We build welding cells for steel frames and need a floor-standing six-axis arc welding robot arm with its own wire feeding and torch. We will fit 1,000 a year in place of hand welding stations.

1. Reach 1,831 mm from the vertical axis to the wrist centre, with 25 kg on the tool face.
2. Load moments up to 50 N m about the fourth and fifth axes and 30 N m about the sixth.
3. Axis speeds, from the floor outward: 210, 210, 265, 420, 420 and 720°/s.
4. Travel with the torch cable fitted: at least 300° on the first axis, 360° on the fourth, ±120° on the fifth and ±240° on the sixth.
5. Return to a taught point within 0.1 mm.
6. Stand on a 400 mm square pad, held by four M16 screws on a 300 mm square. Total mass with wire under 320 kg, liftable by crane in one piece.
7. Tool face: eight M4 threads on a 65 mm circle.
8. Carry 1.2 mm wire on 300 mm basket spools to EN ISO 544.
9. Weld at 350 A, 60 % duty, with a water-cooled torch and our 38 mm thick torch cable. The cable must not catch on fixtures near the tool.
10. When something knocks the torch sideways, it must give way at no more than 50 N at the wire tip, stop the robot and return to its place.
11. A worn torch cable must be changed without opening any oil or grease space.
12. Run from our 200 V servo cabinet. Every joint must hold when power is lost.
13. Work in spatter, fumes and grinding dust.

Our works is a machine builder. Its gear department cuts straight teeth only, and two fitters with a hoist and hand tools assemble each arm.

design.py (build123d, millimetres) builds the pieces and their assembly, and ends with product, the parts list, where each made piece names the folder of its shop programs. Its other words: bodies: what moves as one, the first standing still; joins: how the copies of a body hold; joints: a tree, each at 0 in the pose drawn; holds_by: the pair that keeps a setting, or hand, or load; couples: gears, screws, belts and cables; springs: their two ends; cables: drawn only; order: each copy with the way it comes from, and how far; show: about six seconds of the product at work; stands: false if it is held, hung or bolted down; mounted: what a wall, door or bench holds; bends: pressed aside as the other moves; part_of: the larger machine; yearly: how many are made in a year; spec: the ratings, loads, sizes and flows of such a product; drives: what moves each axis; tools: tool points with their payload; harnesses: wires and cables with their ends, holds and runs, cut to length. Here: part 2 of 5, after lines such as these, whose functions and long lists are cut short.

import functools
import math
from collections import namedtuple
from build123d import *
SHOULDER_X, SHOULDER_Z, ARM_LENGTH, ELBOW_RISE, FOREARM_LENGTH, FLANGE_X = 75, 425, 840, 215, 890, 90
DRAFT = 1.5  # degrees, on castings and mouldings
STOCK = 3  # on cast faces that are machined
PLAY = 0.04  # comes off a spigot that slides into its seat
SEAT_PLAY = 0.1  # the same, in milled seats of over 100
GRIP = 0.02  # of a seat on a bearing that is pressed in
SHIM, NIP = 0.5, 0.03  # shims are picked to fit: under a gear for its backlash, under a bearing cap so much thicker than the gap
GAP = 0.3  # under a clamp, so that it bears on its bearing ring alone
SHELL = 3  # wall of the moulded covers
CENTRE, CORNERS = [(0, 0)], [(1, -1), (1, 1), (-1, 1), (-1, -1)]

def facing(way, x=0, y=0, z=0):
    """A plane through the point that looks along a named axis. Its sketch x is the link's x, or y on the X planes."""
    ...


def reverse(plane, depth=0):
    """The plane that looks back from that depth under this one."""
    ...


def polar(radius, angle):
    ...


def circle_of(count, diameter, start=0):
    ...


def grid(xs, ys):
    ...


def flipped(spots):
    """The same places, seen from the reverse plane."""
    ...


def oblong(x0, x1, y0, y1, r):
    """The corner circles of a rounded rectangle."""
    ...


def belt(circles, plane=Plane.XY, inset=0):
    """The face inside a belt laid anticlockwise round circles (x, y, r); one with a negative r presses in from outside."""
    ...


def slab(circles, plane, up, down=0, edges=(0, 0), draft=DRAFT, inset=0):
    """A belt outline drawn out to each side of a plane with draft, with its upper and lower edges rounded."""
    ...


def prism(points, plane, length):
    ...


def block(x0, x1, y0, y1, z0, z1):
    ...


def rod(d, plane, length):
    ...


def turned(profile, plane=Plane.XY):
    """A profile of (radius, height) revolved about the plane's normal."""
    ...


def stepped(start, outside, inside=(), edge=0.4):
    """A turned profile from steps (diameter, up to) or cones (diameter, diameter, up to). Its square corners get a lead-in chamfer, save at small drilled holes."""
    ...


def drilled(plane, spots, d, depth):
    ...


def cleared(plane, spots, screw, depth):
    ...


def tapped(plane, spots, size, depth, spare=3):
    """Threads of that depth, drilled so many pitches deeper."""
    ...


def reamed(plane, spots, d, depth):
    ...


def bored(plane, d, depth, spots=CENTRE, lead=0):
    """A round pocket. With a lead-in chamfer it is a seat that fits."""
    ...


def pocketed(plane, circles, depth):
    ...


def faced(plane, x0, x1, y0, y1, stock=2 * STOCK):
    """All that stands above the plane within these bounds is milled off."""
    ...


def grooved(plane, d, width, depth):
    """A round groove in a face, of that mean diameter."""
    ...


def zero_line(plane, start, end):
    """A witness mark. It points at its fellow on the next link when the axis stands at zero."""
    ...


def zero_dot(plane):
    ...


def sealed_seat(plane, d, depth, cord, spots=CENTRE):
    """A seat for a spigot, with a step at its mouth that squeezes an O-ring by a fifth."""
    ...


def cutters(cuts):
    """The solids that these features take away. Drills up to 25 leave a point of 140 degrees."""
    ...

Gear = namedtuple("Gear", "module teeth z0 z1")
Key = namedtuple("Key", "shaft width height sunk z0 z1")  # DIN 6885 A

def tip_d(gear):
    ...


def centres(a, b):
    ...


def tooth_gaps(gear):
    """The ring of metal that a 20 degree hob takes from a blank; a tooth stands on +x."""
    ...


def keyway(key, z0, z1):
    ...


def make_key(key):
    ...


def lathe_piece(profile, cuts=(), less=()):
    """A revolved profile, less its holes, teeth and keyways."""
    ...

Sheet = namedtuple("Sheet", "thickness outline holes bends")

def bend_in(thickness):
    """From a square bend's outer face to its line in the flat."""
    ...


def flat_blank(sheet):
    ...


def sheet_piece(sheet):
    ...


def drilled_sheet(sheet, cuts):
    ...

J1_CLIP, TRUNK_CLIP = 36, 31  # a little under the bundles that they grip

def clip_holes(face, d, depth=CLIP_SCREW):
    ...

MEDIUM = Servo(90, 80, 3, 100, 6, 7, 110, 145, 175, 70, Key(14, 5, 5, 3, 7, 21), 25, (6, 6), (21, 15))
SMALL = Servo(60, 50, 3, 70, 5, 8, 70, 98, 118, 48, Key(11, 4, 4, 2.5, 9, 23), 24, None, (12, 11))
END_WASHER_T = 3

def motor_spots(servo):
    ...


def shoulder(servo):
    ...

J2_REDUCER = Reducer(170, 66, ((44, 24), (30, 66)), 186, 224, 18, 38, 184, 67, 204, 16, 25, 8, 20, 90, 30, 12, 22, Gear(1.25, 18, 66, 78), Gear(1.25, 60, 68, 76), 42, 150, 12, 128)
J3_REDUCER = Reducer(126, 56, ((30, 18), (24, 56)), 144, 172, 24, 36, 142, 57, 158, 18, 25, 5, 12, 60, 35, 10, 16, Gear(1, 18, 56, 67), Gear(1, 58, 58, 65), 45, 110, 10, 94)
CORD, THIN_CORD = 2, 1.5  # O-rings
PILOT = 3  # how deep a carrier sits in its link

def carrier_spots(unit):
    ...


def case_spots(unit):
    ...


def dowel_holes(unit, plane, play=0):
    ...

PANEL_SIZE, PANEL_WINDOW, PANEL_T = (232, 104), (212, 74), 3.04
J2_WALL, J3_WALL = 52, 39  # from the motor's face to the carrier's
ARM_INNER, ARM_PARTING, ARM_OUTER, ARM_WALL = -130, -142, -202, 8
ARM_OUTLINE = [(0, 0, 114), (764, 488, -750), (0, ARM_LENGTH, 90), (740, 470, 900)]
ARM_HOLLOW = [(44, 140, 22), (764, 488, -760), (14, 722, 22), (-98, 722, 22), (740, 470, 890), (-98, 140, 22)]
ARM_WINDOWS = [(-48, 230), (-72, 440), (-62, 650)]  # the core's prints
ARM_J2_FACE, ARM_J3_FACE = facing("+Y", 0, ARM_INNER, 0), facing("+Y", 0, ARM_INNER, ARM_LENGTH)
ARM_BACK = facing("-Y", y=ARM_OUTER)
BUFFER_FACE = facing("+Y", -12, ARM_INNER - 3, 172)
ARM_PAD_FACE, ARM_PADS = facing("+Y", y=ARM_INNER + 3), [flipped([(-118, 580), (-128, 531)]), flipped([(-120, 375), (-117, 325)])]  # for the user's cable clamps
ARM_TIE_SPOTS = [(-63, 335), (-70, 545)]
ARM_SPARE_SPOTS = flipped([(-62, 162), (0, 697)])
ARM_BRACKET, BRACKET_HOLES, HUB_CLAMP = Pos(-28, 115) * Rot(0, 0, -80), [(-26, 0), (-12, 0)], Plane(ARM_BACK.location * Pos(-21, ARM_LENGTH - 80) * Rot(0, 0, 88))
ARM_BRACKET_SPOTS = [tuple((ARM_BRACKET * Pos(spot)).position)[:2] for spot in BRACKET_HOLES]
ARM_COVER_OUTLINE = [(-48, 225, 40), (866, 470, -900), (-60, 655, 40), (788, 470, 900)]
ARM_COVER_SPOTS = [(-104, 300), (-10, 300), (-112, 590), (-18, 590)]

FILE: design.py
ARM_PLUG_SPOTS = [(-40, -55), (40, 55), (-35, ARM_LENGTH + 30), (35, ARM_LENGTH - 30)]  # grease inlets and outlets
ARM_CUTS = [
    bored(ARM_J2_FACE.offset(STOCK + 1), J2_REDUCER.flange + 6, STOCK + 1), *sealed_seat(ARM_J2_FACE, J2_REDUCER.spigot, 46, CORD), tapped(ARM_J2_FACE, case_spots(J2_REDUCER), 8, 18),
    bored(ARM_J3_FACE.offset(STOCK + 1), J3_REDUCER.flange + 6, STOCK + 1), *sealed_seat(ARM_J3_FACE, J3_REDUCER.spigot, 38, CORD), tapped(ARM_J3_FACE, case_spots(J3_REDUCER), 5, 11),
    bored(BUFFER_FACE.offset(4), 52, 4), tapped(BUFFER_FACE, CENTRE, 12, 20), tapped(ARM_PAD_FACE, sum(ARM_PADS, []), 6, 15), zero_line(ARM_J2_FACE.offset(-1), (0, -118), (0, -138)),
    bored(ARM_BACK, 16, 2, ARM_PLUG_SPOTS)]
ARM_JIG_HOLES = [tapped(ARM_J2_FACE.offset(-1), ARM_SPARE_SPOTS, 5, 11), tapped(ARM_BACK, ARM_TIE_SPOTS + ARM_BRACKET_SPOTS + ARM_COVER_SPOTS, 5, 11), tapped(ARM_BACK, ARM_PLUG_SPOTS, 8, 20),
                 clip_holes(HUB_CLAMP, TRUNK_CLIP), zero_dot(facing("+X", ARM_OUTLINE[2][2], ARM_PARTING + 4, ARM_LENGTH))]


@functools.cache
def lower_arm_form():
    parting = facing("-Y", y=ARM_PARTING)
    with BuildPart() as part:
        add(slab(ARM_OUTLINE, parting, ARM_PARTING - ARM_OUTER, ARM_INNER - 1 - ARM_PARTING, edges=(16, 5)))
        for face, unit in ((ARM_J2_FACE, J2_REDUCER), (ARM_J3_FACE, J3_REDUCER)):
            add(turned(stepped(-9, [(unit.flange + 1, unit.flange, STOCK)], edge=0), face))
        for spots in ARM_PADS:
            add(slab([(x, y, 13) for x, y in spots], ARM_PAD_FACE.offset(-5), 5, edges=(1.5, 0), draft=20))
    return part.part


@functools.cache
def lower_arm_room():
    with BuildPart() as part:
        add(slab(ARM_HOLLOW, facing("-Y", y=ARM_PARTING - 8), ARM_PARTING - 8 - ARM_OUTER - ARM_WALL, 11, edges=(9, 5)))
        add(turned(stepped(-28, [(30, 44, 0)], edge=0), BUFFER_FACE), mode=Mode.SUBTRACT)
        for x, z in ARM_WINDOWS:
            add(turned(stepped(-12, [(62, 58, 30)], edge=0), facing("-Y", x, ARM_OUTER, z)))
    return part.part


def lower_arm_pockets():
    """The two grease rooms as cast."""
    return [turned(stepped(-56, [(unit.spigot - 24, unit.spigot - 10, -49), (unit.spigot - 10, unit.spigot - 6, STOCK + 1)], edge=0), face) for face, unit in ((ARM_J2_FACE, J2_REDUCER), (ARM_J3_FACE, J3_REDUCER))]


def make_lower_arm():
    with BuildPart() as part:
        add(lower_arm_form())
        add([lower_arm_room(), *lower_arm_pockets()], mode=Mode.SUBTRACT)
        add(cutters(ARM_CUTS + ARM_JIG_HOLES), mode=Mode.SUBTRACT)
    return part.part


BUFFER_SLEEVE = stepped(0, [(26, 19), (34, 22)], [(13.5, 9), (20, 22)])
BUFFER = stepped(0, [(49, 47, 19)], [(26, 19)], edge=0)


def make_buffer_sleeve():
    return lathe_piece(BUFFER_SLEEVE)


def make_buffer():
    return lathe_piece(BUFFER)


ARM_COVER_HEIGHT = 47
ARM_COVER_HOLES = [cleared(facing("+Z", z=SHELL), ARM_COVER_SPOTS, 5, SHELL)]


def arm_cover_body(inset):
    with BuildPart() as part:
        add(slab(ARM_COVER_OUTLINE, Plane.XY, ARM_COVER_HEIGHT - inset, edges=(18 - inset, 0), draft=3, inset=inset))
        for x, y in ARM_COVER_SPOTS * (not inset):
            add(slab([(x, y, 6.5), (x + math.copysign(9, -60 - x), y, 9)], Plane.XY, SHELL))
    return part.part


def arm_cover_notches():
    return [slab(oblong(x - 24, x + 24, y - 30, y + 30, 8), Plane.XY.offset(-1), ARM_COVER_HEIGHT + 5, draft=3) for x, y in ((-41, 178), (-42, 696))]


def make_arm_cover():
    with BuildPart() as part:
        add(arm_cover_body(0))
        add([arm_cover_body(SHELL), *arm_cover_notches()], mode=Mode.SUBTRACT)
        add(cutters(ARM_COVER_HOLES), mode=Mode.SUBTRACT)
    return part.part


# ---------------------------------------------------------------- elbow casing
J3_FACE = facing("-Y", y=ARM_INNER + J3_REDUCER.flange_z1)
J3_MOTOR_FACE = reverse(J3_FACE, J3_WALL)
J3_WEB, J3_PLATE_T = 16, 4
J3_SCREW_PLATE = stepped(0, [(MEDIUM.pilot - 0.5, J3_PLATE_T)], [(34, J3_PLATE_T)])  # spreads the nine screws' load over the casting
J3_SCREW_PLATE_CUTS = [cleared(facing("+Z", z=J3_PLATE_T), carrier_spots(J3_REDUCER), 10, J3_PLATE_T)]
ELBOW_SIDE, ELBOW_FAR, ELBOW_BACK, ELBOW_NOSE, ELBOW_SHELF = 30, -96, 88, 262, 110
BELLY = [(0, 0, 106), (-30, 175, 280), (232, 150, 22), (120, 150, 20), (80, 121, -12), (-70, 79, 30)]
BARREL = [(ELBOW_BACK - STOCK, 103, 112, 70), (140, 104, 122, 40), (200, 103, 122, 14), (250, 85, 88, 50), (ELBOW_NOSE + STOCK, 82, 82, 79)]  # x, half width, half height, corner radius
BARREL_CORNERS = [(1, 0.41), (0.41, 0.99), (0, 1.005), (-0.41, 0.99), (-1, 0.41)]  # half of an octagon, with draft from the parting
ALONG_X = facing("+X")  # heights above it are the link's x
J4_AXIS = facing("+X", z=ELBOW_RISE)
J4_SLANT, J4_DRIVE_X, J4_OFFSET = 36, 172, 30  # the motor slants down to the left
J4_DRIVE = Plane((J4_DRIVE_X, 0, ELBOW_RISE), x_dir=(-1, 0, 0), z_dir=(0, *polar(1, -J4_SLANT)))
J4_SEAT, J4_TOP, J4_PAD, J4_PLATE_T = 82, 102, 104, 21  # the pinion's bearings lie between seat and top
MOTOR_PINION, J4_WHEEL, WRIST_WHEEL = Gear(1, 24, 13, 24.5), Gear(1, 36, 108, 117.5), Gear(1, 26, 1.5, 11)
J4_MOTOR_AT, J4_PINION_AT, J4_CABLE_AT, J4_CABLE_HOLE = (0, J4_OFFSET - centres(MOTOR_PINION, J4_WHEEL)), (0, J4_OFFSET), (45, 24), 18
J4_PLATE_SPOTS, J4_DOWELS, J4_COVER_SPOT = [(-39, -25), (-38, 20), (45, -25), (27, 54)], [(-39, 2), (36, 2)], (-62, 42)
J4_PLATE = [(-39.5, -29, 8), (48, -29, 8), (49.5, -12, 8), (49.5, 29, 8), (27, 54, 8), (-19, 48, 8), (-39.5, 19, 8)]
J4_COVER_RIM, J4_COVER_END, J4_COVER_EDGE, J4_COVER_GAP, J4_COVER_BAND = 91, 247, 4.5, 1.5, (11, 0.6)  # the band round its rim: width and height
J4_BEARING, J4_SEAL, J4_BACK_SEAL, PINION_BEARING = (110, 140, 16), (116, 134, 9), (115, 130, 7), (12, 32, 10)
J4_KEEPER_FACE = Plane(J4_DRIVE.location * Pos(*J4_PINION_AT, J4_TOP + SHIM - NIP))
J4_KEEPER_SPOTS, J4_KEEPER_ROOM = grid((-20, 20), (-13, 13)), oblong(-26.5, 26.5, -19, 19, 6.5)
J4_BEARING_X, BULKHEAD_X, FOREARM_ROOT = 226, 146, 285
RETAINER_SPOTS, BULKHEAD_SPOTS, FOREARM_SPOTS, RING_SPOTS = circle_of(8, 150, 22.5), circle_of(4, 175, 25), circle_of(9, 98), circle_of(3, 98, 60)
REAR_SPOTS = grid((-72, 72), (-72, 72)) + [(0, 102)]
REAR_FACE, BULKHEAD_FACE = reverse(J4_AXIS, -ELBOW_BACK), reverse(J4_AXIS, -BULKHEAD_X)
CAP_FACE = facing("+Y", y=ELBOW_SIDE)
CAP_OUTLINE = [(0, 0, 90), (82, -2, 60)]
CAP_SPOTS = [(-8, 95), (-72, -63), (146, -20)]
AIR_PORT, BLIND_PORT = (162, -8), (180, -40)  # spare, into the harness's way
SHELF_FACE = facing("+Z", z=ELBOW_SHELF)
SHELF_SPOTS = grid((-56, -16), (-30, 10))
SERVICE_FACE, SERVICE_D = facing("+Z", 42, -12, 106), 32  # the welding lines leave here, in a split rubber grommet
ELBOW_FLOOR = J3_MOTOR_FACE.offset(STOCK)
ELBOW_TIE_SPOT, MOUTH_CLAMP = (99, -3), Plane(Pos(168, -42, 40) * Rot(0, -42, 0) * Rot(180, 0, 18))  # the clips lie sunk in the channel's upper end
ELBOW_STAY_FACE = Plane(facing("-Y", 243, ELBOW_FAR, 132).location * Rot(0, 0, -18))  # square to the belly's rim, outside the lower arm's sweep
ELBOW_STAY_HOLES = grid((-24,), (-12, 12))
J4_PLUG_FACE = Plane((208, 62, ELBOW_RISE + 82), x_dir=(1, 0, -0.5), z_dir=(0.4, 0.55, 0.8))
J4_DRAIN_FACE = facing("-Y", 190, ELBOW_FAR + 1.5, 126)  # leads to the floor of the gear room
J4_MARK_FACE = facing("+Y", 0, 91, ELBOW_RISE)
SPARE_FACES = [facing("+Y", 216, ELBOW_SIDE, 97), *(Plane(Rot(0, angle, 0) * Pos(0, 0, -BELLY[0][2]) * Rot(180 + DRAFT, 0, 0) * Pos(0, -18)) for angle in (-8, 4))]  # threads for the user's clamps, closed by screws
ELBOW_CUTS = [
    faced(J3_FACE.offset(PILOT), -80, 80, -80, 80), bored(J3_FACE.offset(PILOT), J3_REDUCER.carrier + SEAT_PLAY, PILOT, lead=0.5), bored(J3_FACE, 34, 18), cleared(J3_FACE, carrier_spots(J3_REDUCER), 10, J3_WEB + 1), dowel_holes(J3_REDUCER, J3_FACE),
    pocketed(J3_MOTOR_FACE.offset(5), oblong(-49, 49, -49, 49, 11), 5), *sealed_seat(J3_MOTOR_FACE, MEDIUM.pilot, J3_WALL - J3_WEB, CORD), tapped(J3_MOTOR_FACE, motor_spots(MEDIUM), 6, 12), tapped(CAP_FACE, CAP_SPOTS, 4, 9),
    tapped(CAP_FACE, [AIR_PORT, BLIND_PORT], 8, 11), drilled(CAP_FACE, [AIR_PORT, BLIND_PORT], 6, 56),
    faced(J4_AXIS.offset(ELBOW_NOSE), -95, 95, -95, 95), bored(J4_AXIS.offset(ELBOW_NOSE), J4_BEARING[1], ELBOW_NOSE - J4_BEARING_X, lead=0.5), tapped(J4_AXIS.offset(ELBOW_NOSE), RETAINER_SPOTS, 4, 11),
    pocketed(REAR_FACE.offset(6), oblong(-110, 110, -120, 92.5, 12), 6), tapped(REAR_FACE, flipped(REAR_SPOTS), 4, 9),
    bored(BULKHEAD_FACE.offset(10), 184, 10),
    pocketed(SHELF_FACE.offset(6), oblong(-84, 14, -58, 38, 11), 6), tapped(SHELF_FACE, SHELF_SPOTS, 8, 18), bored(SERVICE_FACE.offset(8), 42, 8), bored(SERVICE_FACE, SERVICE_D, 46, lead=1),
    bored(J4_DRAIN_FACE.offset(2), 16, 2), tapped(J4_DRAIN_FACE, CENTRE, 8, 12),
    zero_line(facing("-Y", y=ELBOW_FAR), (88, 0), (110, 0)), zero_line(J4_MARK_FACE, (ELBOW_NOSE - 14, 0), (ELBOW_NOSE, 0))]
J4_PAD_CUTS = [pocketed(J4_DRIVE.offset(J4_PAD + 15), [(x, y, r + 4) for x, y, r in J4_PLATE], 15)]
J4_DRIVE_CUTS = [
    pocketed(J4_KEEPER_FACE.offset(2), J4_KEEPER_ROOM, 2), tapped(J4_KEEPER_FACE, J4_KEEPER_SPOTS, 4, 12.5), bored(J4_DRIVE.offset(J4_PAD), 23, 28, [J4_MOTOR_AT]),
    bored(J4_KEEPER_FACE, PINION_BEARING[1], J4_TOP + SHIM - NIP - J4_SEAT, lead=0.3), bored(J4_DRIVE.offset(J4_SEAT), 25, 16, [J4_PINION_AT]), tapped(J4_DRIVE.offset(J4_PAD), J4_PLATE_SPOTS, 4, 16),
    bored(J4_DRIVE.offset(J4_COVER_RIM + STOCK), 14, STOCK, [J4_COVER_SPOT]), tapped(J4_DRIVE.offset(J4_COVER_RIM), [J4_COVER_SPOT], 4, 9),
    drilled(J4_DRIVE.offset(J4_PAD), [J4_CABLE_AT], J4_CABLE_HOLE, 28), reamed(J4_DRIVE.offset(J4_PAD), J4_DOWELS, 4, 8.5)]
ELBOW_JIG_HOLES = [clip_holes(MOUTH_CLAMP, TRUNK_CLIP), tapped(ELBOW_FLOOR, [ELBOW_TIE_SPOT], 5, 9), tapped(BULKHEAD_FACE, flipped(BULKHEAD_SPOTS), 4, 8), drilled(J4_DRAIN_FACE, CENTRE, 6.8, 77.5), *(tapped(face, CENTRE, 6, 12) for face in SPARE_FACES),
                   tapped(ELBOW_STAY_FACE, ELBOW_STAY_HOLES, 5, 13)]


@functools.cache
def barrel(inset):
    """The eight-sided J4 housing."""
    with BuildPart() as part:
        corners = lambda w, h, r: [((w - r) * x, (h - r) * y, r) for side in (1, -1) for x, y in ((side * x, side * y) for x, y in BARREL_CORNERS)]
        loft([belt(corners(*row), J4_AXIS.offset(x), inset) for x, *row in BARREL], ruled=True)
    return part.part


def j4_boss(top):
    """The J4 motor's slanted boss."""
    return slab(J4_PLATE, J4_DRIVE.offset(40), top - 40, draft=0)


@functools.cache
def elbow_form():
    with BuildPart() as part:
        add(barrel(0))
        add(slab(BELLY, facing("-Y"), -ELBOW_FAR, ELBOW_SIDE, edges=(8, 3)))
        add(turned(stepped(-6, [(152, 150, PILOT + STOCK)], edge=0), J3_FACE))
        add(slab(oblong(-72, 2, 90, ELBOW_SHELF + 4, 4), facing("-Y"), 46, 26))
        add([j4_boss(J4_PAD + STOCK), J4_DRIVE.location * j4_cover_facets(-2, 50, J4_COVER_RIM - J4_COVER_GAP)])  # with the seat of its cover
        add(turned(stepped(J4_COVER_RIM - 5, [(13, 11, J4_COVER_RIM + 2)], edge=0), Plane(J4_DRIVE.location * Pos(J4_COVER_SPOT))))
        add(slab(oblong(228, ELBOW_NOSE + 1, -9, 9, 4), J4_MARK_FACE.offset(-15), 15))  # pad of the zero mark
    return part.part


@functools.cache
def elbow_room():
    with BuildPart() as gears:
        add(turned(stepped(BULKHEAD_X + 14, [(188, 198), (188, 170, 216)], edge=0), J4_AXIS))
        add(j4_boss(140), mode=Mode.SUBTRACT)
    with BuildPart() as part:
        add(turned(stepped(ELBOW_BACK - 8, [(186, BULKHEAD_X - 10), (179, BULKHEAD_X - STOCK), (164, 218), (130, ELBOW_NOSE + 8)], edge=0), J4_AXIS))
        add(gears.part)
        add(slab(CAP_OUTLINE, CAP_FACE.offset(5), 0, ELBOW_SIDE + 5 - ELBOW_FLOOR.origin.Y, edges=(0, 6), inset=4))
        add(slab([(105, 12, 38), (178, 72, 20), (112, 122, 20), (68, 62, 22)], facing("-Y", y=-15), 35, 35, edges=(6, 6)))
        add(slab([(125, 2, 24), (165, 15, 24), (186, 60, 18)], facing("-Y", y=-34), 17.5, 22, edges=(8, 8)))  # the harness's way in
        add(slab([(-15, -13, 8), (75, -22, 8), (75, 11, 8), (15, 29, 8), (-15, 29, 8)], MOUTH_CLAMP, 70, draft=-DRAFT))  # and its mouth
    return part.part


def elbow_groove():
    """The channel round the belly."""
    with BuildPart() as part:
        add(turned([(268, 26), (300, 18), (300, 76), (268, 68)], facing("-Y", BELLY[1][0], 0, BELLY[1][1])))
        add(prism([(50, -140), (280, -140), (280, 60), (120, 60)], facing("-Y"), 100), mode=Mode.INTERSECT)
    return part.part


def make_elbow_casing():
    with BuildPart() as part:
        add(elbow_form())
        add(elbow_room(), mode=Mode.SUBTRACT)
        add(elbow_groove(), mode=Mode.SUBTRACT)
        add(cutters(J4_PAD_CUTS), mode=Mode.SUBTRACT)
        add(cutters(ELBOW_CUTS + J4_DRIVE_CUTS + J4_PLUG_CUTS + ELBOW_JIG_HOLES), mode=Mode.SUBTRACT)
    return part.part


J4_PLUG_CUTS = [bored(J4_PLUG_FACE.offset(14), 16, 14), tapped(J4_PLUG_FACE, CENTRE, 8, 16)]
CAP_HEIGHT = 134
CAP_HOLES = [cleared(facing("+Z", z=SHELL), CAP_SPOTS, 4, SHELL)]


def cap_body(inset):
    with BuildPart() as part:
        add(slab(CAP_OUTLINE, Plane.XY, CAP_HEIGHT - inset, edges=(26 - inset, 0), draft=3, inset=inset))
        for x, y in CAP_SPOTS * (not inset):
            add(slab([(x, y, 6), (0.9 * x, 0.9 * y, 9)], Plane.XY, SHELL))
    return part.part


def make_elbow_cap():
    with BuildPart() as part:
        add(cap_body(0))
        add(cap_body(SHELL), mode=Mode.SUBTRACT)
        add(cutters(CAP_HOLES), mode=Mode.SUBTRACT)
    return part.part


def make_j3_screw_plate():
    return lathe_piece(J3_SCREW_PLATE, J3_SCREW_PLATE_CUTS)


def make_air_elbow():
    with BuildPart() as part:
        add(turned(stepped(-8, [(8, 0), (18, 8), (15, 30), (15, 11, 33)], edge=0)))
        add(turned(stepped(0, [(13, 20), (17, 40), (10, 46)], edge=0), facing("+X", z=22)))
    return part.part


def make_grommet():
    return lathe_piece(stepped(-24, [(SERVICE_D - 1, SERVICE_D + 0.6, -20), (SERVICE_D + 0.6, 0), (40, 3), (40, 34, 6)], [(29, 26, -10), (26, 2), (26, 30, 6)], edge=0))


def make_port_plug():
    return lathe_piece(stepped(-8, [(8, 0), (24, 3), (24, 19, 5)], edge=0))


J4_COVER_FACETS = {  # a point of each, and the way it looks
    "front": ((-68, 0, J4_COVER_RIM), (-1, 0, 0.15)), "shoulder": ((0, 69, 104), (-0.25, 1, 0.055)), "roof": ((-47, 21, J4_COVER_END), (-0.14, 1, 0.38)), "under": ((0, -48, 80), (0, -1, 0.05)),
    "back": ((60.8, 0, 120), (1, 0, 0.05)), "back slope": ((43, 0, J4_COVER_END), (1, 0, 0.17)),
    "front bevel": ((-68, -46, J4_COVER_RIM), (-1, -0.55, 0.24)), "back bevel": ((43, -13, J4_COVER_END), (1, -0.75, 0.28)), "upper bevel": ((30, 77, 85), (1, 0.88, 0.15))}
J4_COVER_SCREWS = [facing("+Z", *J4_COVER_SPOT, J4_COVER_RIM + SHELL), Plane(Vector(J4_COVER_FACETS["back"][0]) + (0, -11), x_dir=(0, 1, 0), z_dir=J4_COVER_FACETS["back"][1])]
J4_COVER_HOLES = [cleared(plane.offset(1), CENTRE, 4, SHELL + 2) for plane in J4_COVER_SCREWS]


def j4_cover_facets(inset, low=J4_COVER_RIM, high=J4_COVER_END + 1):
    with BuildPart() as part:
        add(block(-100, 100, -100, 100, 40, J4_COVER_END - inset))
        for point, normal in J4_COVER_FACETS.values():
            split(bisect_by=Plane(point, z_dir=normal).offset(-inset), keep=Keep.BOTTOM)
        fillet(part.edges().filter_by_position(Axis.Z, 41, J4_COVER_END - inset + 1), J4_COVER_EDGE - inset)
        add(block(-100, 100, -100, 100, low, high), mode=Mode.INTERSECT)
    return part.part


@functools.cache
def j4_cover_body(inset):
    """The faceted hood, with the scallop of its front screw, which runs out toward the kink."""
    width, height = J4_COVER_BAND
    with BuildPart() as part:
        add(j4_cover_facets(inset))
        if not inset:
            add(j4_cover_facets(-height, high=J4_COVER_RIM + width))
        add(slab([(0, 0, 5.5), (-25, 12, 18)], J4_COVER_SCREWS[0].offset(-2 * inset), 110, draft=-1, inset=-inset), mode=Mode.SUBTRACT)
    return part.part


def j4_cover_notch():
    """Its rim rises over the barrel."""
    return J4_DRIVE.location.inverse() * barrel(-J4_COVER_GAP)


def make_j4_cover():
    with BuildPart() as part:
        add(j4_cover_body(0))
        for solid in (j4_cover_body(SHELL), j4_cover_notch(), *cutters(J4_COVER_HOLES)):
            add(solid, mode=Mode.SUBTRACT)
    return part.part


# ---------------------------------------------------------------- J4 gearbox: spur pair, hypoid pair, hollow spindle
J4_HYPOID, J5_HYPOID, J6_HYPOID = 48, 60, 40  # ratios
ADDENDUM = 1.6  # of the hypoid teeth. A pinion is drawn over its tips and a ring down to them; the ring's teeth stand two addenda above that, and have this room all round
HYPOID_HEAD, J6_HYPOID_HEAD = 18 + 2 * ADDENDUM, 14 + 2 * ADDENDUM
# The pinion's two bearings stand back to back, with their load centres 28.5 apart: 1.4 kN on the near one at the peak torque, against a static rating of 3.8.
# The keeper clamps their outer rings, and the end screw draws the inner rings and the wheel against the pinion's shim
J4_WHEEL_SEAT, J4_KEY = J4_WHEEL.z1 - END_WASHER_T, Key(12, 4, 4, 2.5, J4_TOP + 1, J4_TOP + 11)
J4_KEEPER = Sheet(4.76, [(26 * x, 18.5 * y, 6.5) for x, y in CORNERS], [(0, 0, 25)], [])
J4_KEEPER_CUTS = [cleared(facing("+Z", z=J4_KEEPER.thickness), J4_KEEPER_SPOTS, 4, J4_KEEPER.thickness)]
J4_PINION_CUTS = [tapped(facing("+Z", z=J4_WHEEL_SEAT - 0.5), CENTRE, 4, 10)]
J4_PLATE_TOP, J4_PLATE_UNDER = facing("+Z", z=J4_PAD + J4_PLATE_T), facing("-Z", *J4_PINION_AT, J4_PAD)
J4_PLATE_CUTS = [
    *sealed_seat(J4_PLATE_TOP, SMALL.pilot, 3.3, THIN_CORD, [J4_MOTOR_AT]), bored(J4_PLATE_TOP, 28, J4_PLATE_T + 0.5, [J4_MOTOR_AT]), tapped(J4_PLATE_TOP, [(x, y + J4_MOTOR_AT[1]) for x, y in motor_spots(SMALL)], 5, 9.2),
    cleared(J4_PLATE_TOP, J4_PLATE_SPOTS, 4, J4_PLATE_T), drilled(J4_PLATE_TOP, [J4_CABLE_AT], J4_CABLE_HOLE, J4_PLATE_T + 0.5),
    pocketed(J4_PLATE_UNDER, J4_KEEPER_ROOM, 6.5), bored(J4_PLATE_UNDER, tip_d(J4_WHEEL) + 3, J4_WHEEL.z1 + 1 - J4_PAD), bored(J4_PLATE_UNDER, 10, J4_WHEEL.z1 + 3 - J4_PAD),
    reamed(facing("-Z", *J4_DOWELS[0], J4_PAD), CENTRE, 4, 8.5), pocketed(facing("-Z", *J4_DOWELS[1], J4_PAD), oblong(-3.5, 3.5, -2, 2, 1.7), 8.5),  # a hole for one dowel and a slot for the other
    tapped(J4_COVER_SCREWS[1].offset(-SHELL), CENTRE, 4, 10)]
MOTOR_PINION_BLANK = stepped(shoulder(SMALL), [(20, MOTOR_PINION.z0), (tip_d(MOTOR_PINION), MOTOR_PINION.z1)], [(SMALL.key.shaft, MOTOR_PINION.z1)], edge=0.3)
J4_WHEEL_BLANK = stepped(J4_TOP, [(19, J4_WHEEL.z0), (tip_d(J4_WHEEL), J4_WHEEL.z1)], [(J4_KEY.shaft, J4_WHEEL_SEAT), (17, J4_WHEEL.z1)], edge=0.3)
RING_WEB, SPINDLE_BACK, J4_BEARING_END, RETAINER_END = 200, 201, J4_BEARING_X + 2 * J4_BEARING[2], 273
J4_RETAINER = stepped(J4_BEARING_END + SHIM - NIP, [(J4_BEARING[1] - SEAT_PLAY, ELBOW_NOSE), (161, RETAINER_END)], [(130, RETAINER_END - J4_SEAL[2]), (J4_SEAL[1], RETAINER_END)], edge=0.6)
J4_RETAINER_CUTS = [cleared(facing("+Z", z=RETAINER_END), RETAINER_SPOTS, 4, 11), bored(facing("+Z", z=RETAINER_END), 7.5, 4.5, RETAINER_SPOTS)]
J4_SPINDLE = stepped(SPINDLE_BACK, [(J4_BEARING[0], J4_BEARING_END), (J4_SEAL[0], RETAINER_END + 1), (155, FOREARM_ROOT), (88 - PLAY, FOREARM_ROOT + 3)], [(84, FOREARM_ROOT + 3)], edge=0.6)
J4_SPINDLE_CUTS = [cleared(facing("+Z", z=FOREARM_ROOT), FOREARM_SPOTS, 6, 44), cleared(facing("-Z", z=SPINDLE_BACK), flipped(FOREARM_SPOTS), 6, 44), tapped(facing("-Z", z=SPINDLE_BACK), flipped(RING_SPOTS), 4, 10)]
SLEEVE_FLOOR = 185
J4_SLEEVE = stepped(BULKHEAD_X - 4.5, [(J4_BACK_SEAL[0], SLEEVE_FLOOR + 3)], [(109, SLEEVE_FLOOR), (84, SLEEVE_FLOOR + 3)], edge=0.8)
J4_SLEEVE_CUTS = [cleared(facing("+Z", z=SLEEVE_FLOOR + 3), FOREARM_SPOTS, 6, 3)]
BULKHEAD = stepped(BULKHEAD_X - 6, [(184 - SEAT_PLAY, BULKHEAD_X), (158, BULKHEAD_X + 7)], [(J4_BACK_SEAL[1], BULKHEAD_X + 1), (120, BULKHEAD_X + 7)])

WRIST_STAY_SPOTS, WRIST_STAY_T, WRIST_STAY_DROP = grid((-15, 15), (70.5,)), 1.9, 42
BULKHEAD_CUTS = [cleared(facing("-Z", z=BULKHEAD_X - 6), flipped(BULKHEAD_SPOTS), 4, 6), tapped(facing("-Z", z=BULKHEAD_X - 6), WRIST_STAY_SPOTS, 4, 7.5)]
# The wrist's cables are tied to its tongue through the open barrel, before the guide pipe goes in
WRIST_STAY = Sheet(WRIST_STAY_T, [(-6, 24, 2), (6, 24, 2), (6, 64, 3), (22, 64, 3), (22, 77, 3), (-22, 77, 3), (-22, 64, 3), (-6, 64, 3)], [(x, y, 4.5) for x, y in WRIST_STAY_SPOTS],
                   [(*grid((6, -6), (WRIST_STAY_DROP + bend_in(WRIST_STAY_T),)), 90)])
GUIDE_PIPE = (53.975, 1.5, 48, 364)  # outside, wall, from, to
REAR_PLATE = Sheet(PANEL_T, [(103, -50, 60), (103, 52, 60), (46, 112, 60), (-46, 112, 60), (-103, 52, 60), (-103, -50, 60), (-62, -92, 30), (62, -92, 30)], [(0, 0, 54.2), *((x, y, 4.5) for x, y in REAR_SPOTS)], [])


def milled_plate(outline, z0, z1, cuts):
    with BuildPart() as part:
        extrude(belt(outline, Plane.XY.offset(z0)), z1 - z0)
        add(cutters(cuts), mode=Mode.SUBTRACT)
    return part.part


def make_j4_motor_plate():
    return milled_plate(J4_PLATE, J4_PAD, J4_PAD + J4_PLATE_T, J4_PLATE_CUTS)


@functools.cache
def make_motor_pinion():
    return lathe_piece(MOTOR_PINION_BLANK, less=[tooth_gaps(MOTOR_PINION), keyway(SMALL.key, 0, MOTOR_PINION.z1)])


def make_j4_wheel():
    return lathe_piece(J4_WHEEL_BLANK, less=[tooth_gaps(J4_WHEEL), keyway(J4_KEY, J4_TOP, J4_WHEEL_SEAT)])


def make_j4_keeper():
    return drilled_sheet(J4_KEEPER, J4_KEEPER_CUTS)


def make_j4_hypoid_pinion():
    return lathe_piece(stepped(58, [(HYPOID_HEAD - PLAY, 79), (18, J4_SEAT - SHIM), (J4_KEY.shaft, J4_WHEEL_SEAT - 0.5)], edge=0), J4_PINION_CUTS, [make_key(J4_KEY)])


def make_j4_hypoid_ring():
    web = facing("-Z", z=SLEEVE_FLOOR + 3)
    profile = stepped(J4_DRIVE_X + HYPOID_HEAD / 2, [(160, 197), (120, J4_BEARING_X - SHIM)], [(128, SLEEVE_FLOOR + 1), (J4_BACK_SEAL[0] + PLAY, SLEEVE_FLOOR + 3), (84, RING_WEB), (J4_BEARING[0] + PLAY, J4_BEARING_X - SHIM)])
    return lathe_piece(profile, [bored(web, 6.6, 12, flipped(FOREARM_SPOTS)), bored(web, 4.5, 12, flipped(RING_SPOTS)), bored(web, 8, 4.5, flipped(RING_SPOTS))])


def make_j4_retainer():
    return lathe_piece(J4_RETAINER, J4_RETAINER_CUTS)


def make_j4_spindle():
    return lathe_piece(J4_SPINDLE, J4_SPINDLE_CUTS)


def make_j4_sleeve():
    return lathe_piece(J4_SLEEVE, J4_SLEEVE_CUTS)


def make_bulkhead():
    return lathe_piece(BULKHEAD, BULKHEAD_CUTS)


def make_rear_plate():
    return sheet_piece(REAR_PLATE)


def make_wrist_cable_stay():
    return sheet_piece(WRIST_STAY)


def make_guide_pipe():
    outside, wall, start, end = GUIDE_PIPE
    return lathe_piece(stepped(start, [(outside, end)], [(outside - 2 * wall, end)], edge=0))


# ---------------------------------------------------------------- forearm
FOREARM_END, MOUTH_X, DIVIDER_Y, FOREARM_WALL = 672, 600, -30, 5
# x, radius on the left, depth on the right, half height there, corner radius
FOREARM_ROWS = [(FOREARM_ROOT - STOCK, 74, 77, 73, 64), (350, 72, 94, 71, 52), (430, 69, 115, 69, 29), (510, 68, 120, 69, 22), (590, 69, 120, 70, 22), (FOREARM_END + STOCK, 74, 120, 74, 24)]
WRIST_SPOTS, WRIST_DOWELS = grid((-41, -63, -85), (-68, 68)), grid((-52,), (-68, 68))
HATCH_FACE, HATCH_HALF = facing("-Y", 515, -122, 0), 75
HATCH_SPOTS, HATCH_WINDOW = grid((7 - HATCH_HALF, 0, HATCH_HALF - 7), (-35, 35)), (HATCH_HALF - 14, 28)
HATCH = Sheet(1.9, [(x * HATCH_HALF, y * 41, 8) for x, y in CORNERS], [(x, y, 4.5) for x, y in HATCH_SPOTS], [])
GASKET_T, GASKET_SQUEEZED = 1.5, 1.25
GASKET_WINDOW = [(x * HATCH_WINDOW[0], y * HATCH_WINDOW[1], 10) for x, y in CORNERS]
# Divider and cross wall shut the motors' room off from the torch cable's channel. In the cross wall a bush centres the guide pipe, and a lip seal wipes it
CROSS_WALL, CROSS_WALL_END, GUIDE_SEAL, GUIDE_BUSH_T = facing("-X", 340), 360, (54, 65, 8), 8
GUIDE_BUSH = stepped(-GUIDE_BUSH_T, [(GUIDE_SEAL[1] + 0.1, 0)], [(54.5, -4), (54.5, 59, 0)])
FOREARM_TIE_FACE = facing("-Y", 478, DIVIDER_Y - 14, 0)
FOREARM_PAD = facing("-Z", 526, 0, -75)
FOREARM_CUTS = [
    faced(facing("-X", FOREARM_ROOT), -85, 85, -85, 85), bored(facing("-X", FOREARM_ROOT), 88, 4, lead=0.4), tapped(facing("-X", FOREARM_ROOT), flipped(FOREARM_SPOTS), 6, 14),
    faced(facing("+X", FOREARM_END), -125, -20, -80, 80), tapped(facing("+X", FOREARM_END), WRIST_SPOTS, 5, 12), reamed(facing("+X", FOREARM_END), WRIST_DOWELS, 4, 8),
    faced(HATCH_FACE, -HATCH_HALF - 8, HATCH_HALF + 8, -48, 48), tapped(HATCH_FACE, HATCH_SPOTS, 4, 14),
    bored(CROSS_WALL.offset(STOCK + 1), 78, STOCK + 1), bored(CROSS_WALL, GUIDE_SEAL[1], GUIDE_BUSH_T + GUIDE_SEAL[2], lead=0.5), bored(CROSS_WALL.offset(-GUIDE_BUSH_T - GUIDE_SEAL[2]), 58, 5)]
FOREARM_JIG_HOLES = [tapped(FOREARM_TIE_FACE, CENTRE, 5, 9), zero_dot(facing("+Y", FOREARM_ROOT + 8, 77))]


@functools.cache
def forearm_body(inset):
    """Round on the left, where the torch cable runs, and square on the right, where the wrist motors lie."""
    section = lambda r, depth, half, corner: [(0, 0, r), (corner + 2 - depth, half - corner, corner), (corner - depth, 0, corner), (corner + 2 - depth, corner - half, corner)]
    with BuildPart() as part:
        loft([belt(section(*row), facing("+X", x), inset) for x, *row in FOREARM_ROWS])
    return part.part


@functools.cache
def forearm_form():
    with BuildPart() as part:
        add(forearm_body(0))
        add(slab(oblong(-HATCH_HALF - 2, HATCH_HALF + 2, -43, 43, 10), HATCH_FACE.offset(-9), 9 + STOCK, draft=3))
        add(slab(oblong(FOREARM_ROOT + 2, 345, -10, 10, 9), facing("+Y", y=68), 9, draft=8))  # pad of the zero mark
        add(slab(oblong(-28, 28, -20, 20, 5), FOREARM_PAD.offset(-13), 13, edges=(1.5, 0), draft=8))  # pad for the user's fittings
    return part.part


@functools.cache
def forearm_room():
    with BuildPart() as part:
        add(forearm_body(FOREARM_WALL))
        add(block(FOREARM_ROOT + 24, FOREARM_END - 18, -130, 100, -100, 100), mode=Mode.INTERSECT)
        add(block(CROSS_WALL_END, 700, DIVIDER_Y - FOREARM_WALL, DIVIDER_Y, -100, 100), mode=Mode.SUBTRACT)
        add(block(CROSS_WALL_END - 6, CROSS_WALL_END, DIVIDER_Y - FOREARM_WALL, 100, -100, 100), mode=Mode.SUBTRACT)
        add(turned(stepped(CROSS_WALL.origin.X - STOCK, [(76, CROSS_WALL_END)], [(GUIDE_SEAL[1] - 2 * STOCK, CROSS_WALL_END - 7), (52, CROSS_WALL_END)], edge=0), ALONG_X), mode=Mode.SUBTRACT)
        add(slab(oblong(-HATCH_HALF - 1, HATCH_HALF + 1, -41, 41, 10), HATCH_FACE, 0, 9.5, draft=0), mode=Mode.SUBTRACT)
        add(slab(oblong(-26, 10, -12, 12, 5), FOREARM_TIE_FACE, 0, 10, draft=0), mode=Mode.SUBTRACT)
        add(rod(83, facing("+X", FOREARM_ROOT - 10), 40))
        add(slab([(-40, 57, 4.9), (-95, 44, 18), (-95, -44, 18), (-40, -57, 4.9)], facing("+X", FOREARM_END), 10, 24, draft=0))
        add(slab(oblong(*(side * half for half in HATCH_WINDOW for side in (-1, 1)), 10), HATCH_FACE, 10, 16, draft=0))
        add(slab(oblong(MOUTH_X, 720, DIVIDER_Y, 120, 22), Plane.XY, 90, 90, draft=0))
    return part.part


def make_forearm():
    with BuildPart() as part:
        add(forearm_form())
        add(forearm_room(), mode=Mode.SUBTRACT)
        add(cutters(FOREARM_CUTS + FOREARM_JIG_HOLES), mode=Mode.SUBTRACT)
    return part.part


def make_hatch():
    return sheet_piece(HATCH)


def make_hatch_gasket():
    with BuildPart() as part:
        with BuildSketch():
            add(flat_blank(HATCH))
            add(flat_blank(Sheet(GASKET_T, GASKET_WINDOW, [], [])), mode=Mode.SUBTRACT)
        extrude(amount=GASKET_T)
    return part.part


def make_guide_bush():
    return lathe_piece(GUIDE_BUSH)


# ---------------------------------------------------------------- wrist
WRIST_ROOT, WRIST_FLANGE_T, CHEEK_IN, CHEEK_OUT, CHEEK_R = 686, 11, 47, 115, 74
J5_AXIS, CHEEK = facing("-Y"), facing("-Y", FOREARM_LENGTH)  # in the wrist's and the forearm's frame; heights above them count to the robot's right
WRIST_MOTORS, WRIST_SHAFTS = [(-67, 30.5), (-69, -30.5)], [(-91, 23.5), (-93, -23.5)]  # J5, J6; the J6 pinion passes 0.8 over the tips of the J5 ring's teeth
WRIST_OUTLINE = [(-35, 69, 5), (-94, 50, 24), (-96, 0, 24), (-94, -50, 24), (-35, -69, 5)]
CHEEK_OUTLINE = [(-196, -55, 8), (-95, -173, -120), (0, 0, CHEEK_R), (-95, 173, -120), (-196, 55, 8)]
SHAFT_X, SHAFT_BEARING_X, NEEDLE_X = WRIST_ROOT - 1, 706, 807
SHAFT_BEARING, NEEDLE, J5_BEARING, J5_SEAL, J6_BEARING, J6_SEAL = (12, 37, 12), (22, 28, 16), (60, 90, 13), J4_BACK_SEAL, (70, 86, 8), (75, 85, 6)
J5_BEARING_Z, GEAR_FLOOR, GEAR_ROOM = 57, 70, 112
CLAMP_SPOTS, LID_SPOTS, J5_RING_SPOTS = circle_of(8, 101, 0), circle_of(8, 126, 0), circle_of(8, 52, 22.5)
TILT_SPOTS = [polar(52, 80 + 20 * k) for k in range(11)]
HUB_SPOTS = [polar(51, angle) for angle in (-60, -40, 40, 60)]  # under the J6 block the screws come from the hub's side
KEEPER_T, KEEPER_SPOTS = 7.94, grid((-92,), (-47, 0, 47))
KEEPER = Sheet(KEEPER_T, [(-78.8, -53.4, 12), (-75.2, 53.4, 12), (-111.4, 53.4, 12), (-111.4, -53.4, 12)], [(x, y, 24) for x, y in WRIST_SHAFTS], [])  # takes the hypoid pinions' thrust
KEEPER_CUTS = [cleared(facing("+Z", z=KEEPER_T), KEEPER_SPOTS, 4, KEEPER_T)]
WRIST_BACK, GEAR_POCKET, SHAFT_SPOTS, MOTOR_SPOTS = facing("-X", WRIST_ROOT), facing("-X", SHAFT_BEARING_X + GAP), flipped(WRIST_SHAFTS), flipped(WRIST_MOTORS)
CHEEK_FACE = reverse(CHEEK, -CHEEK_IN)
WRIST_VENT_FACE, LID_PLUG_SPOTS = facing("-Y", 760, -CHEEK_OUT, 0), [(0, -47), (0, 47)]  # vent; oil outlet and inlet
WRIST_BODY_CUTS = [
    faced(CHEEK.offset(CHEEK_OUT), -72, 72, -72, 72), *sealed_seat(CHEEK.offset(CHEEK_OUT), GEAR_ROOM, CHEEK_OUT - GEAR_FLOOR + GAP, THIN_CORD), bored(CHEEK.offset(GEAR_FLOOR - GAP), J5_BEARING[1], J5_BEARING[2] - GAP, lead=0.4),
    tapped(CHEEK_FACE.offset(-J5_SEAL[2]), CLAMP_SPOTS, 4, 18), tapped(CHEEK.offset(CHEEK_OUT), LID_SPOTS, 4, 8), bored(WRIST_VENT_FACE.offset(4), 24, 4), tapped(WRIST_VENT_FACE, CENTRE, 6, 12),
    faced(CHEEK_FACE, -72, 72, -72, 72), bored(CHEEK_FACE, J5_SEAL[1], J5_SEAL[2], lead=0.4), bored(CHEEK_FACE, 82, 11), zero_line(CHEEK_FACE.offset(-1.5), (-70, 0), (-85, 0)),
    faced(WRIST_BACK, -125, -22, -82, 82), pocketed(WRIST_BACK, oblong(-114, -52, -54, 54, 12), SHAFT_BEARING_X + GAP - WRIST_ROOT), bored(GEAR_POCKET, SHAFT_BEARING[1], 2 * SHAFT_BEARING[2] - GAP, SHAFT_SPOTS, lead=0.3),
    drilled(GEAR_POCKET, SHAFT_SPOTS, NEEDLE[1] + 0.5, NEEDLE_X - SHAFT_BEARING_X - 2), reamed(GEAR_POCKET, SHAFT_SPOTS, NEEDLE[1] - 1.5 * GRIP, NEEDLE_X + NEEDLE[2] - SHAFT_BEARING_X - GAP),
    drilled(GEAR_POCKET, SHAFT_SPOTS, NEEDLE[0] + 1, 143), tapped(GEAR_POCKET, KEEPER_SPOTS, 4, 9.5),
    cleared(WRIST_BACK, WRIST_SPOTS, 5, WRIST_FLANGE_T), reamed(WRIST_BACK, WRIST_DOWELS, 4, 7)]
WRIST_OIL_WAY = [drilled(Plane((FOREARM_LENGTH - GEAR_ROOM / 2 + 2, -100.5, 0), z_dir=(1, -0.25, 0)), CENTRE, 8, 56)]  # from the gear room to the shafts' room
WRIST_PLATE_CUTS = [
    *sealed_seat(facing("-Z", z=FOREARM_END), SMALL.pilot, 3.3, THIN_CORD, MOTOR_SPOTS), bored(facing("-Z", z=FOREARM_END), 28, 14.5, MOTOR_SPOTS),
    tapped(facing("-Z", z=FOREARM_END), [(x + u, y + v) for x, y in MOTOR_SPOTS for u, v in motor_spots(SMALL)], 5, 9.5),
    bored(facing("+Z", z=WRIST_ROOT), 20, 7, WRIST_SHAFTS), cleared(facing("+Z", z=WRIST_ROOT), WRIST_SPOTS, 5, 14), reamed(facing("+Z", z=WRIST_ROOT), WRIST_DOWELS, 4, 15)]


def make_keeper_plate():
    return drilled_sheet(KEEPER, KEEPER_CUTS)


def make_wrist_plate():
    return milled_plate(WRIST_OUTLINE, FOREARM_END, WRIST_ROOT, WRIST_PLATE_CUTS)


@functools.cache
def wrist_body_form():
    with BuildPart() as part:
        add(slab(CHEEK_OUTLINE, CHEEK.offset(CHEEK_IN + 17), CHEEK_OUT - CHEEK_IN - 18, 15.5, edges=(3, 4), draft=2.5))
        add(turned(stepped(CHEEK_IN - STOCK, [(136, 137, CHEEK_IN + 4)], edge=0), CHEEK))
        add(turned(stepped(CHEEK_OUT - 4, [(136, 135, CHEEK_OUT + STOCK)], edge=0), CHEEK))
        extrude(belt(WRIST_OUTLINE, facing("+X", WRIST_ROOT - STOCK)), WRIST_FLANGE_T + STOCK)
        add(slab(oblong(-198, -150, -50, 50, 6), CHEEK.offset(CHEEK_OUT - 3), 5.5))  # wall of the shafts' bearings
        add(turned(stepped(-2, [(22, 20, STOCK)], edge=0), WRIST_VENT_FACE))
        add(slab(oblong(60, CHEEK_R + 2, -22, 22, 4), CHEEK.offset(CHEEK_IN + 17), 44, draft=2.5))  # flat on the nose
        loft([belt(oblong(-198, -142, -49, 49, 4), CHEEK.offset(CHEEK_IN + 2)), belt(oblong(-198, -180, -47, 47, 4), CHEEK.offset(-DIVIDER_Y + 1))], ruled=True)
    return part.part


@functools.cache
def wrist_body_room():
    with BuildPart() as part:
        add(slab(oblong(-108, -54, -42, 42, 10), facing("+X", 736), 50, edges=(5, 0), draft=0))
        add(slab(oblong(-68, -55, -39, 39, 6), facing("+X", WRIST_ROOT - 10), 65, draft=0))
    return part.part


def wrist_gear_room():
    return turned(stepped(CHEEK_IN - 8, [(76, GEAR_FLOOR + STOCK), (GEAR_ROOM - 16, CHEEK_OUT + 10)], edge=0), CHEEK)


def make_wrist_body():
    with BuildPart() as part:
        add(wrist_body_form())
        add([wrist_body_room(), wrist_gear_room()], mode=Mode.SUBTRACT)
        add(cutters(WRIST_BODY_CUTS + WRIST_OIL_WAY), mode=Mode.SUBTRACT)
    return part.part


WRIST_KEY = Key(12, 4, 4, 2.5, 4, 16)
SHAFT_SHOULDER, JOURNAL_END = SHAFT_BEARING_X - SHAFT_X + 2 * SHAFT_BEARING[2] + SHIM, NEEDLE_X + NEEDLE[2] + 10 - SHAFT_X
PINION_SHAFT = [(WRIST_KEY.shaft, SHAFT_SHOULDER), (20, NEEDLE_X - SHAFT_X - 6), (20, NEEDLE[0], NEEDLE_X - SHAFT_X - 2), (NEEDLE[0], JOURNAL_END)]  # the journal is larger than the teeth, which go first through its bearing
J5_HEAD, J6_HEAD = ([(NEEDLE[0], d - PLAY, JOURNAL_END + 3), (d - PLAY, end)] for d, end in ((HYPOID_HEAD, 168.5), (J6_HYPOID_HEAD, 191)))
J5_RING_TOP, J6_RING_TOP = (-y - d / 2 for (y, _), d in zip(WRIST_SHAFTS, (HYPOID_HEAD, J6_HYPOID_HEAD)))
PINION_SHAFT_CUTS = [tapped(facing("-Z", z=2), CENTRE, 4, 10)]
WRIST_WHEEL_BLANK = stepped(WRIST_WHEEL.z0, [(tip_d(WRIST_WHEEL), WRIST_WHEEL.z1), (19, SHAFT_BEARING_X - SHAFT_X)], [(WRIST_KEY.shaft, SHAFT_BEARING_X - SHAFT_X)], edge=0.3)
HUB_FACE, HUB_BACK, HUB_SEAL, HUB_NOSE, HUB_SCREW_SEAT = 44.5, 53.5, 87, (45, 71.5), 48
# The J6 cross shaft runs in two taper roller bearings, back to back: 5.8 kN on the outer one at the peak torque, against a static rating of 18.6
BEVEL_BEARING, CUP_SHOULDER = (17, 40, 13.25, 12, 11), 2.5
CUP_BACKS = (HUB_FACE + BEVEL_BEARING[2], HUB_FACE + BEVEL_BEARING[2] + CUP_SHOULDER)
CONE_BACK = CUP_BACKS[1] + BEVEL_BEARING[2]
J5_HUB = stepped(HUB_FACE, [(J5_SEAL[0], HUB_BACK), (68, J5_BEARING_Z), (J5_BEARING[0], GEAR_FLOOR - 2), HUB_NOSE], [(BEVEL_BEARING[1], CUP_BACKS[0]), (34, CUP_BACKS[1]), (BEVEL_BEARING[1], HUB_NOSE[1])])
# The flange's back stands in oil: the tilt screws' holes are blind, and the hub screws' heads lie on bonded seals
J5_HUB_CUTS = [tapped(facing("-Z", z=HUB_FACE), flipped(TILT_SPOTS), 4, 6.1, spare=1.6), tapped(facing("+Z", z=GEAR_FLOOR - 2), J5_RING_SPOTS, 4, 12),
               bored(facing("+Z", z=HUB_BACK), 7.5, HUB_BACK - HUB_SCREW_SEAT, HUB_SPOTS), cleared(facing("+Z", z=HUB_BACK), HUB_SPOTS, 4, HUB_BACK - HUB_FACE), grooved(facing("-Z", z=HUB_FACE), HUB_SEAL + THIN_CORD, 2.4, 0.8 * THIN_CORD)]
J5_CLAMP = stepped(GEAR_FLOOR, [(GEAR_ROOM - 0.4, GEAR_FLOOR + 3)], [(82, GEAR_FLOOR + 3)])
J5_CLAMP_CUTS = [cleared(facing("+Z", z=GEAR_FLOOR + 3), CLAMP_SPOTS, 4, 3)]
WRIST_LID = stepped(CHEEK_OUT - 4, [(GEAR_ROOM - SEAT_PLAY, CHEEK_OUT), (135, CHEEK_OUT + 3)], edge=0.6)
WRIST_LID_CUTS = [cleared(facing("+Z", z=CHEEK_OUT + 3), LID_SPOTS, 4, 3), tapped(facing("+Z", z=CHEEK_OUT + 3), LID_PLUG_SPOTS, 6, 9.5)]
CROSS_SHAFT_END, J6_HUB_TOP, J5_RING_SEAT = 89.5, 90, 74
BEVEL_SPACER = stepped(HUB_FACE + BEVEL_BEARING[3], [(22.5, CONE_BACK - BEVEL_BEARING[3])], [(BEVEL_BEARING[0] + 0.1, CONE_BACK - BEVEL_BEARING[3])], edge=0.3)  # sets the preload
CROSS_SHAFT_CUTS = [tapped(facing("+Z", z=CROSS_SHAFT_END), CENTRE, 6, 12)]


@functools.cache
def make_wrist_wheel():
    return lathe_piece(WRIST_WHEEL_BLANK, less=[tooth_gaps(WRIST_WHEEL), keyway(WRIST_KEY, 0, SHAFT_BEARING_X - SHAFT_X)])


def make_hypoid_pinion(head):
    """In one piece with its shaft."""
    return lathe_piece(stepped(2, PINION_SHAFT + head, edge=0), PINION_SHAFT_CUTS, [make_key(WRIST_KEY)])


def make_j5_hub():
    return lathe_piece(J5_HUB, J5_HUB_CUTS)


def make_j5_clamp():
    return lathe_piece(J5_CLAMP, J5_CLAMP_CUTS)


def make_bevel_spacer():
    return lathe_piece(BEVEL_SPACER)


def make_wrist_lid():
    return lathe_piece(WRIST_LID, WRIST_LID_CUTS)


def make_j5_hypoid_ring():
    profile = stepped(GEAR_FLOOR - 2 + GAP, [(J5_BEARING[0] - PLAY, GEAR_FLOOR + SHIM), (70, 73.5), (88, 76), (108, J5_RING_TOP)],
                      [(HUB_NOSE[0] + 0.4, HUB_NOSE[1] + 0.5), (38, J5_RING_SEAT), (61, 78), (84, J5_RING_TOP)], edge=0.3)
    return lathe_piece(profile, [bored(facing("+Z", z=J5_RING_SEAT), 4.5, 6, J5_RING_SPOTS)])


def spline(z0, z1, play=0):
    """ISO 14, 6 x 13 x 16."""
    with BuildPart() as part:
        with BuildSketch(Plane.XY.offset(z0)):
            with PolarLocations(0, 3):
                Rectangle(20, 3.5 - play)
            Circle(8 - play, mode=Mode.INTERSECT)
            Circle(6.5 - play / 2)
        extrude(amount=z1 - z0)
    return part.part


def make_j6_hypoid_ring():
    return lathe_piece(stepped(CONE_BACK + SHIM, [(25, 75.5), (38, 79), (76, J6_RING_TOP), (28, J6_HUB_TOP)], edge=0.3), less=[spline(CONE_BACK, J6_HUB_TOP)])


def make_bevel_pinion():
    with BuildPart() as part:
        add([turned(stepped(35, [(68.6, 80.6, 41), (80.6, 75, HUB_FACE - SHIM), (BEVEL_BEARING[0], CONE_BACK + 0.2)], edge=0)), spline(CONE_BACK + 0.2, CROSS_SHAFT_END, PLAY / 2)])
        add(cutters(CROSS_SHAFT_CUTS), mode=Mode.SUBTRACT)
    return part.part


TILT_BACK, TILT_FRONT, TILT_SIDE, TILT_DISC, CAP_FRONT, WRIST_BORE = 25, 66, 46, 27, 88, 55
J6_BEARING_X, J6_BACK_SEAL, J6_BACK_SEAL_X = 60, (WRIST_BORE, 63, 5), 29
J6_OUTLINE = [(57, -30, 2), (57, 30, 2), (32, 55, 2), (-44, 57, 2), (-44, -57, 2), (32, -55, 2)]
J6_CAP_SPOTS = grid((-36, 34), (-40, 40)) + [(51, 0)]
BEVEL_SPOTS, TOOL_SPOTS, TOOL_DOWEL = circle_of(8, 62.5), circle_of(8, 65, 22.5), [(32.5, 0)]
OIL_FACE, OIL_SPOTS = facing("+Y", 38, 38, 0), [(0, -44), (0, 44)]  # sunk until 3 of seat stand round each ring
TILT_FACE = reverse(J5_AXIS, -TILT_DISC)
TILT_CUTS = [
    faced(J5_AXIS.offset(TILT_SIDE), -66, 76, -66, 66), bored(J5_AXIS.offset(TILT_SIDE), J5_SEAL[0] + SEAT_PLAY, TILT_SIDE - HUB_FACE, lead=0.3), bored(J5_AXIS.offset(HUB_FACE), 83, 10),
    cleared(J5_AXIS.offset(HUB_FACE), TILT_SPOTS, 4, HUB_FACE - TILT_DISC), tapped(J5_AXIS.offset(HUB_FACE), HUB_SPOTS, 4, 11),
    faced(facing("+X", TILT_FRONT), -55, 65, -65, 65, 8), bored(facing("+X", TILT_FRONT), J6_BEARING[1], TILT_FRONT - J6_BEARING_X, lead=0.3), bored(facing("+X", J6_BEARING_X), 83, 25.5),
    bored(facing("+X", 34.5), J6_BACK_SEAL[1], 5.5, lead=0.3), bored(facing("+X", J6_BACK_SEAL_X), 58, 5), tapped(facing("+X", TILT_FRONT), J6_CAP_SPOTS, 4, 9),
    bored(OIL_FACE.offset(18), 17, 18, OIL_SPOTS), tapped(OIL_FACE, OIL_SPOTS, 6, 11), bored(TILT_FACE, 8, 4.5, flipped(TILT_SPOTS)), zero_line(TILT_FACE, (-55, 0), (-61, 0))]
OIL_WAYS = [drilled(Plane((50, 18, side * 31), z_dir=(12, -8, -side * 13)), CENTRE, 3, 19.5) for side in (-1, 1)]  # from the gear room to the plugs
J6_CAP_CUTS = [bored(facing("+Z", z=CAP_FRONT), J6_SEAL[1], J6_SEAL[2], lead=0.4), bored(facing("+Z", z=CAP_FRONT), 81, 22.5), cleared(facing("+Z", z=CAP_FRONT), J6_CAP_SPOTS, 4, 22),
               bored(facing("+Z", z=CAP_FRONT), 8, 4.5, J6_CAP_SPOTS), bored(facing("-Z", z=TILT_FRONT), J6_BEARING[1], 2 + SHIM - NIP, lead=0.3), zero_line(facing("+Z", z=CAP_FRONT), (0, 46), (0, 58))]
TOOL_FLANGE = stepped(27, [(WRIST_BORE, J6_BEARING_X - 2), (J6_BEARING[0], J6_BEARING_X + J6_BEARING[2]), (J6_SEAL[0], FLANGE_X)], [(51, FLANGE_X - 6), (WRIST_BORE, FLANGE_X)], edge=0.6)
WEAR_SLEEVE = stepped(TILT_BACK, [(50.9, FLANGE_X - 6), (WRIST_BORE - 0.2, FLANGE_X - 3.1)], [(49, 47, 30), (47, FLANGE_X - 3.1)], edge=0.3)  # guards the torch cable
TOOL_FLANGE_CUTS = [tapped(facing("+Z", z=FLANGE_X), TOOL_SPOTS, 4, 11), reamed(facing("+Z", z=FLANGE_X), TOOL_DOWEL, 4, 7), zero_line(facing("+Z", z=FLANGE_X), (0, 31), (0, 38)),
                    tapped(facing("-Z", z=J6_BEARING_X - 2), BEVEL_SPOTS, 3, 9)]


@functools.cache
def tilt_housing_form():
    parting, lean = reverse(J5_AXIS, -TILT_SIDE - STOCK), math.tan(math.radians(DRAFT))
    rows = [(0, 59), (82, 57), (108, 31)]  # height over the parting, half width
    with BuildPart() as part:
        loft([belt(oblong(TILT_BACK + lean * h, TILT_FRONT + 5 - lean * h, -half, half, 2), parting.offset(h)) for h, half in rows], ruled=True)
        add(turned(stepped(0, [(122, 120, TILT_SIDE + STOCK - TILT_DISC), (92, 80, TILT_SIDE + STOCK - TILT_DISC + 2)], edge=0), parting))
    return part.part


def make_tilt_housing():
    with BuildPart() as part:
        add(tilt_housing_form())
        add(cutters(TILT_CUTS + OIL_WAYS), mode=Mode.SUBTRACT)
    return part.part


def make_j6_cap():
    return milled_plate(J6_OUTLINE, TILT_FRONT, CAP_FRONT, J6_CAP_CUTS)


def make_tool_flange():
    return lathe_piece(TOOL_FLANGE, TOOL_FLANGE_CUTS)


def make_wear_sleeve():
    return lathe_piece(WEAR_SLEEVE)


def make_bevel_ring():
    profile = stepped(35, [(68.6, 80.6, 41), (80.6, J6_BEARING_X - 1), (75, J6_BEARING_X - SHIM)], [(WRIST_BORE + 0.2, J6_BEARING_X - 2 - GAP), (J6_BEARING[0] + PLAY, J6_BEARING_X - SHIM)], edge=0)
    return lathe_piece(profile, [bored(facing("-Z", z=35), 3.4, 23, BEVEL_SPOTS), bored(facing("-Z", z=35), 6, 11, BEVEL_SPOTS)])


# ---------------------------------------------------------------- torch, along the tool's x
Thread = namedtuple("Thread", "male d pitch z0 z1")
PLATE_X, MOUNT_X, FOOT_TOP, MOUNT_FLOOR, SPRING_X, HOLDER_BACK, HOLDER_FACE, NECK_START = 95, 113, 123, 136, 140, 184, 192, 280
MOUNT_DOWEL = [(-x, y) for x, y in TOOL_DOWEL]  # one dowel clocks the insulator to the flange and a second the plate and mount to it, so that neither bridges it
INSULATOR = stepped(FLANGE_X - 3, [(WRIST_BORE - 0.1, FLANGE_X), (84, PLATE_X), (54 - 0.1, PLATE_X + 2)], [(48, PLATE_X + 2)])
INSULATOR_CUTS = [cleared(facing("+Z", z=PLATE_X), TOOL_SPOTS, 4, 5), reamed(facing("+Z", z=PLATE_X), TOOL_DOWEL + MOUNT_DOWEL, 4, 6)]
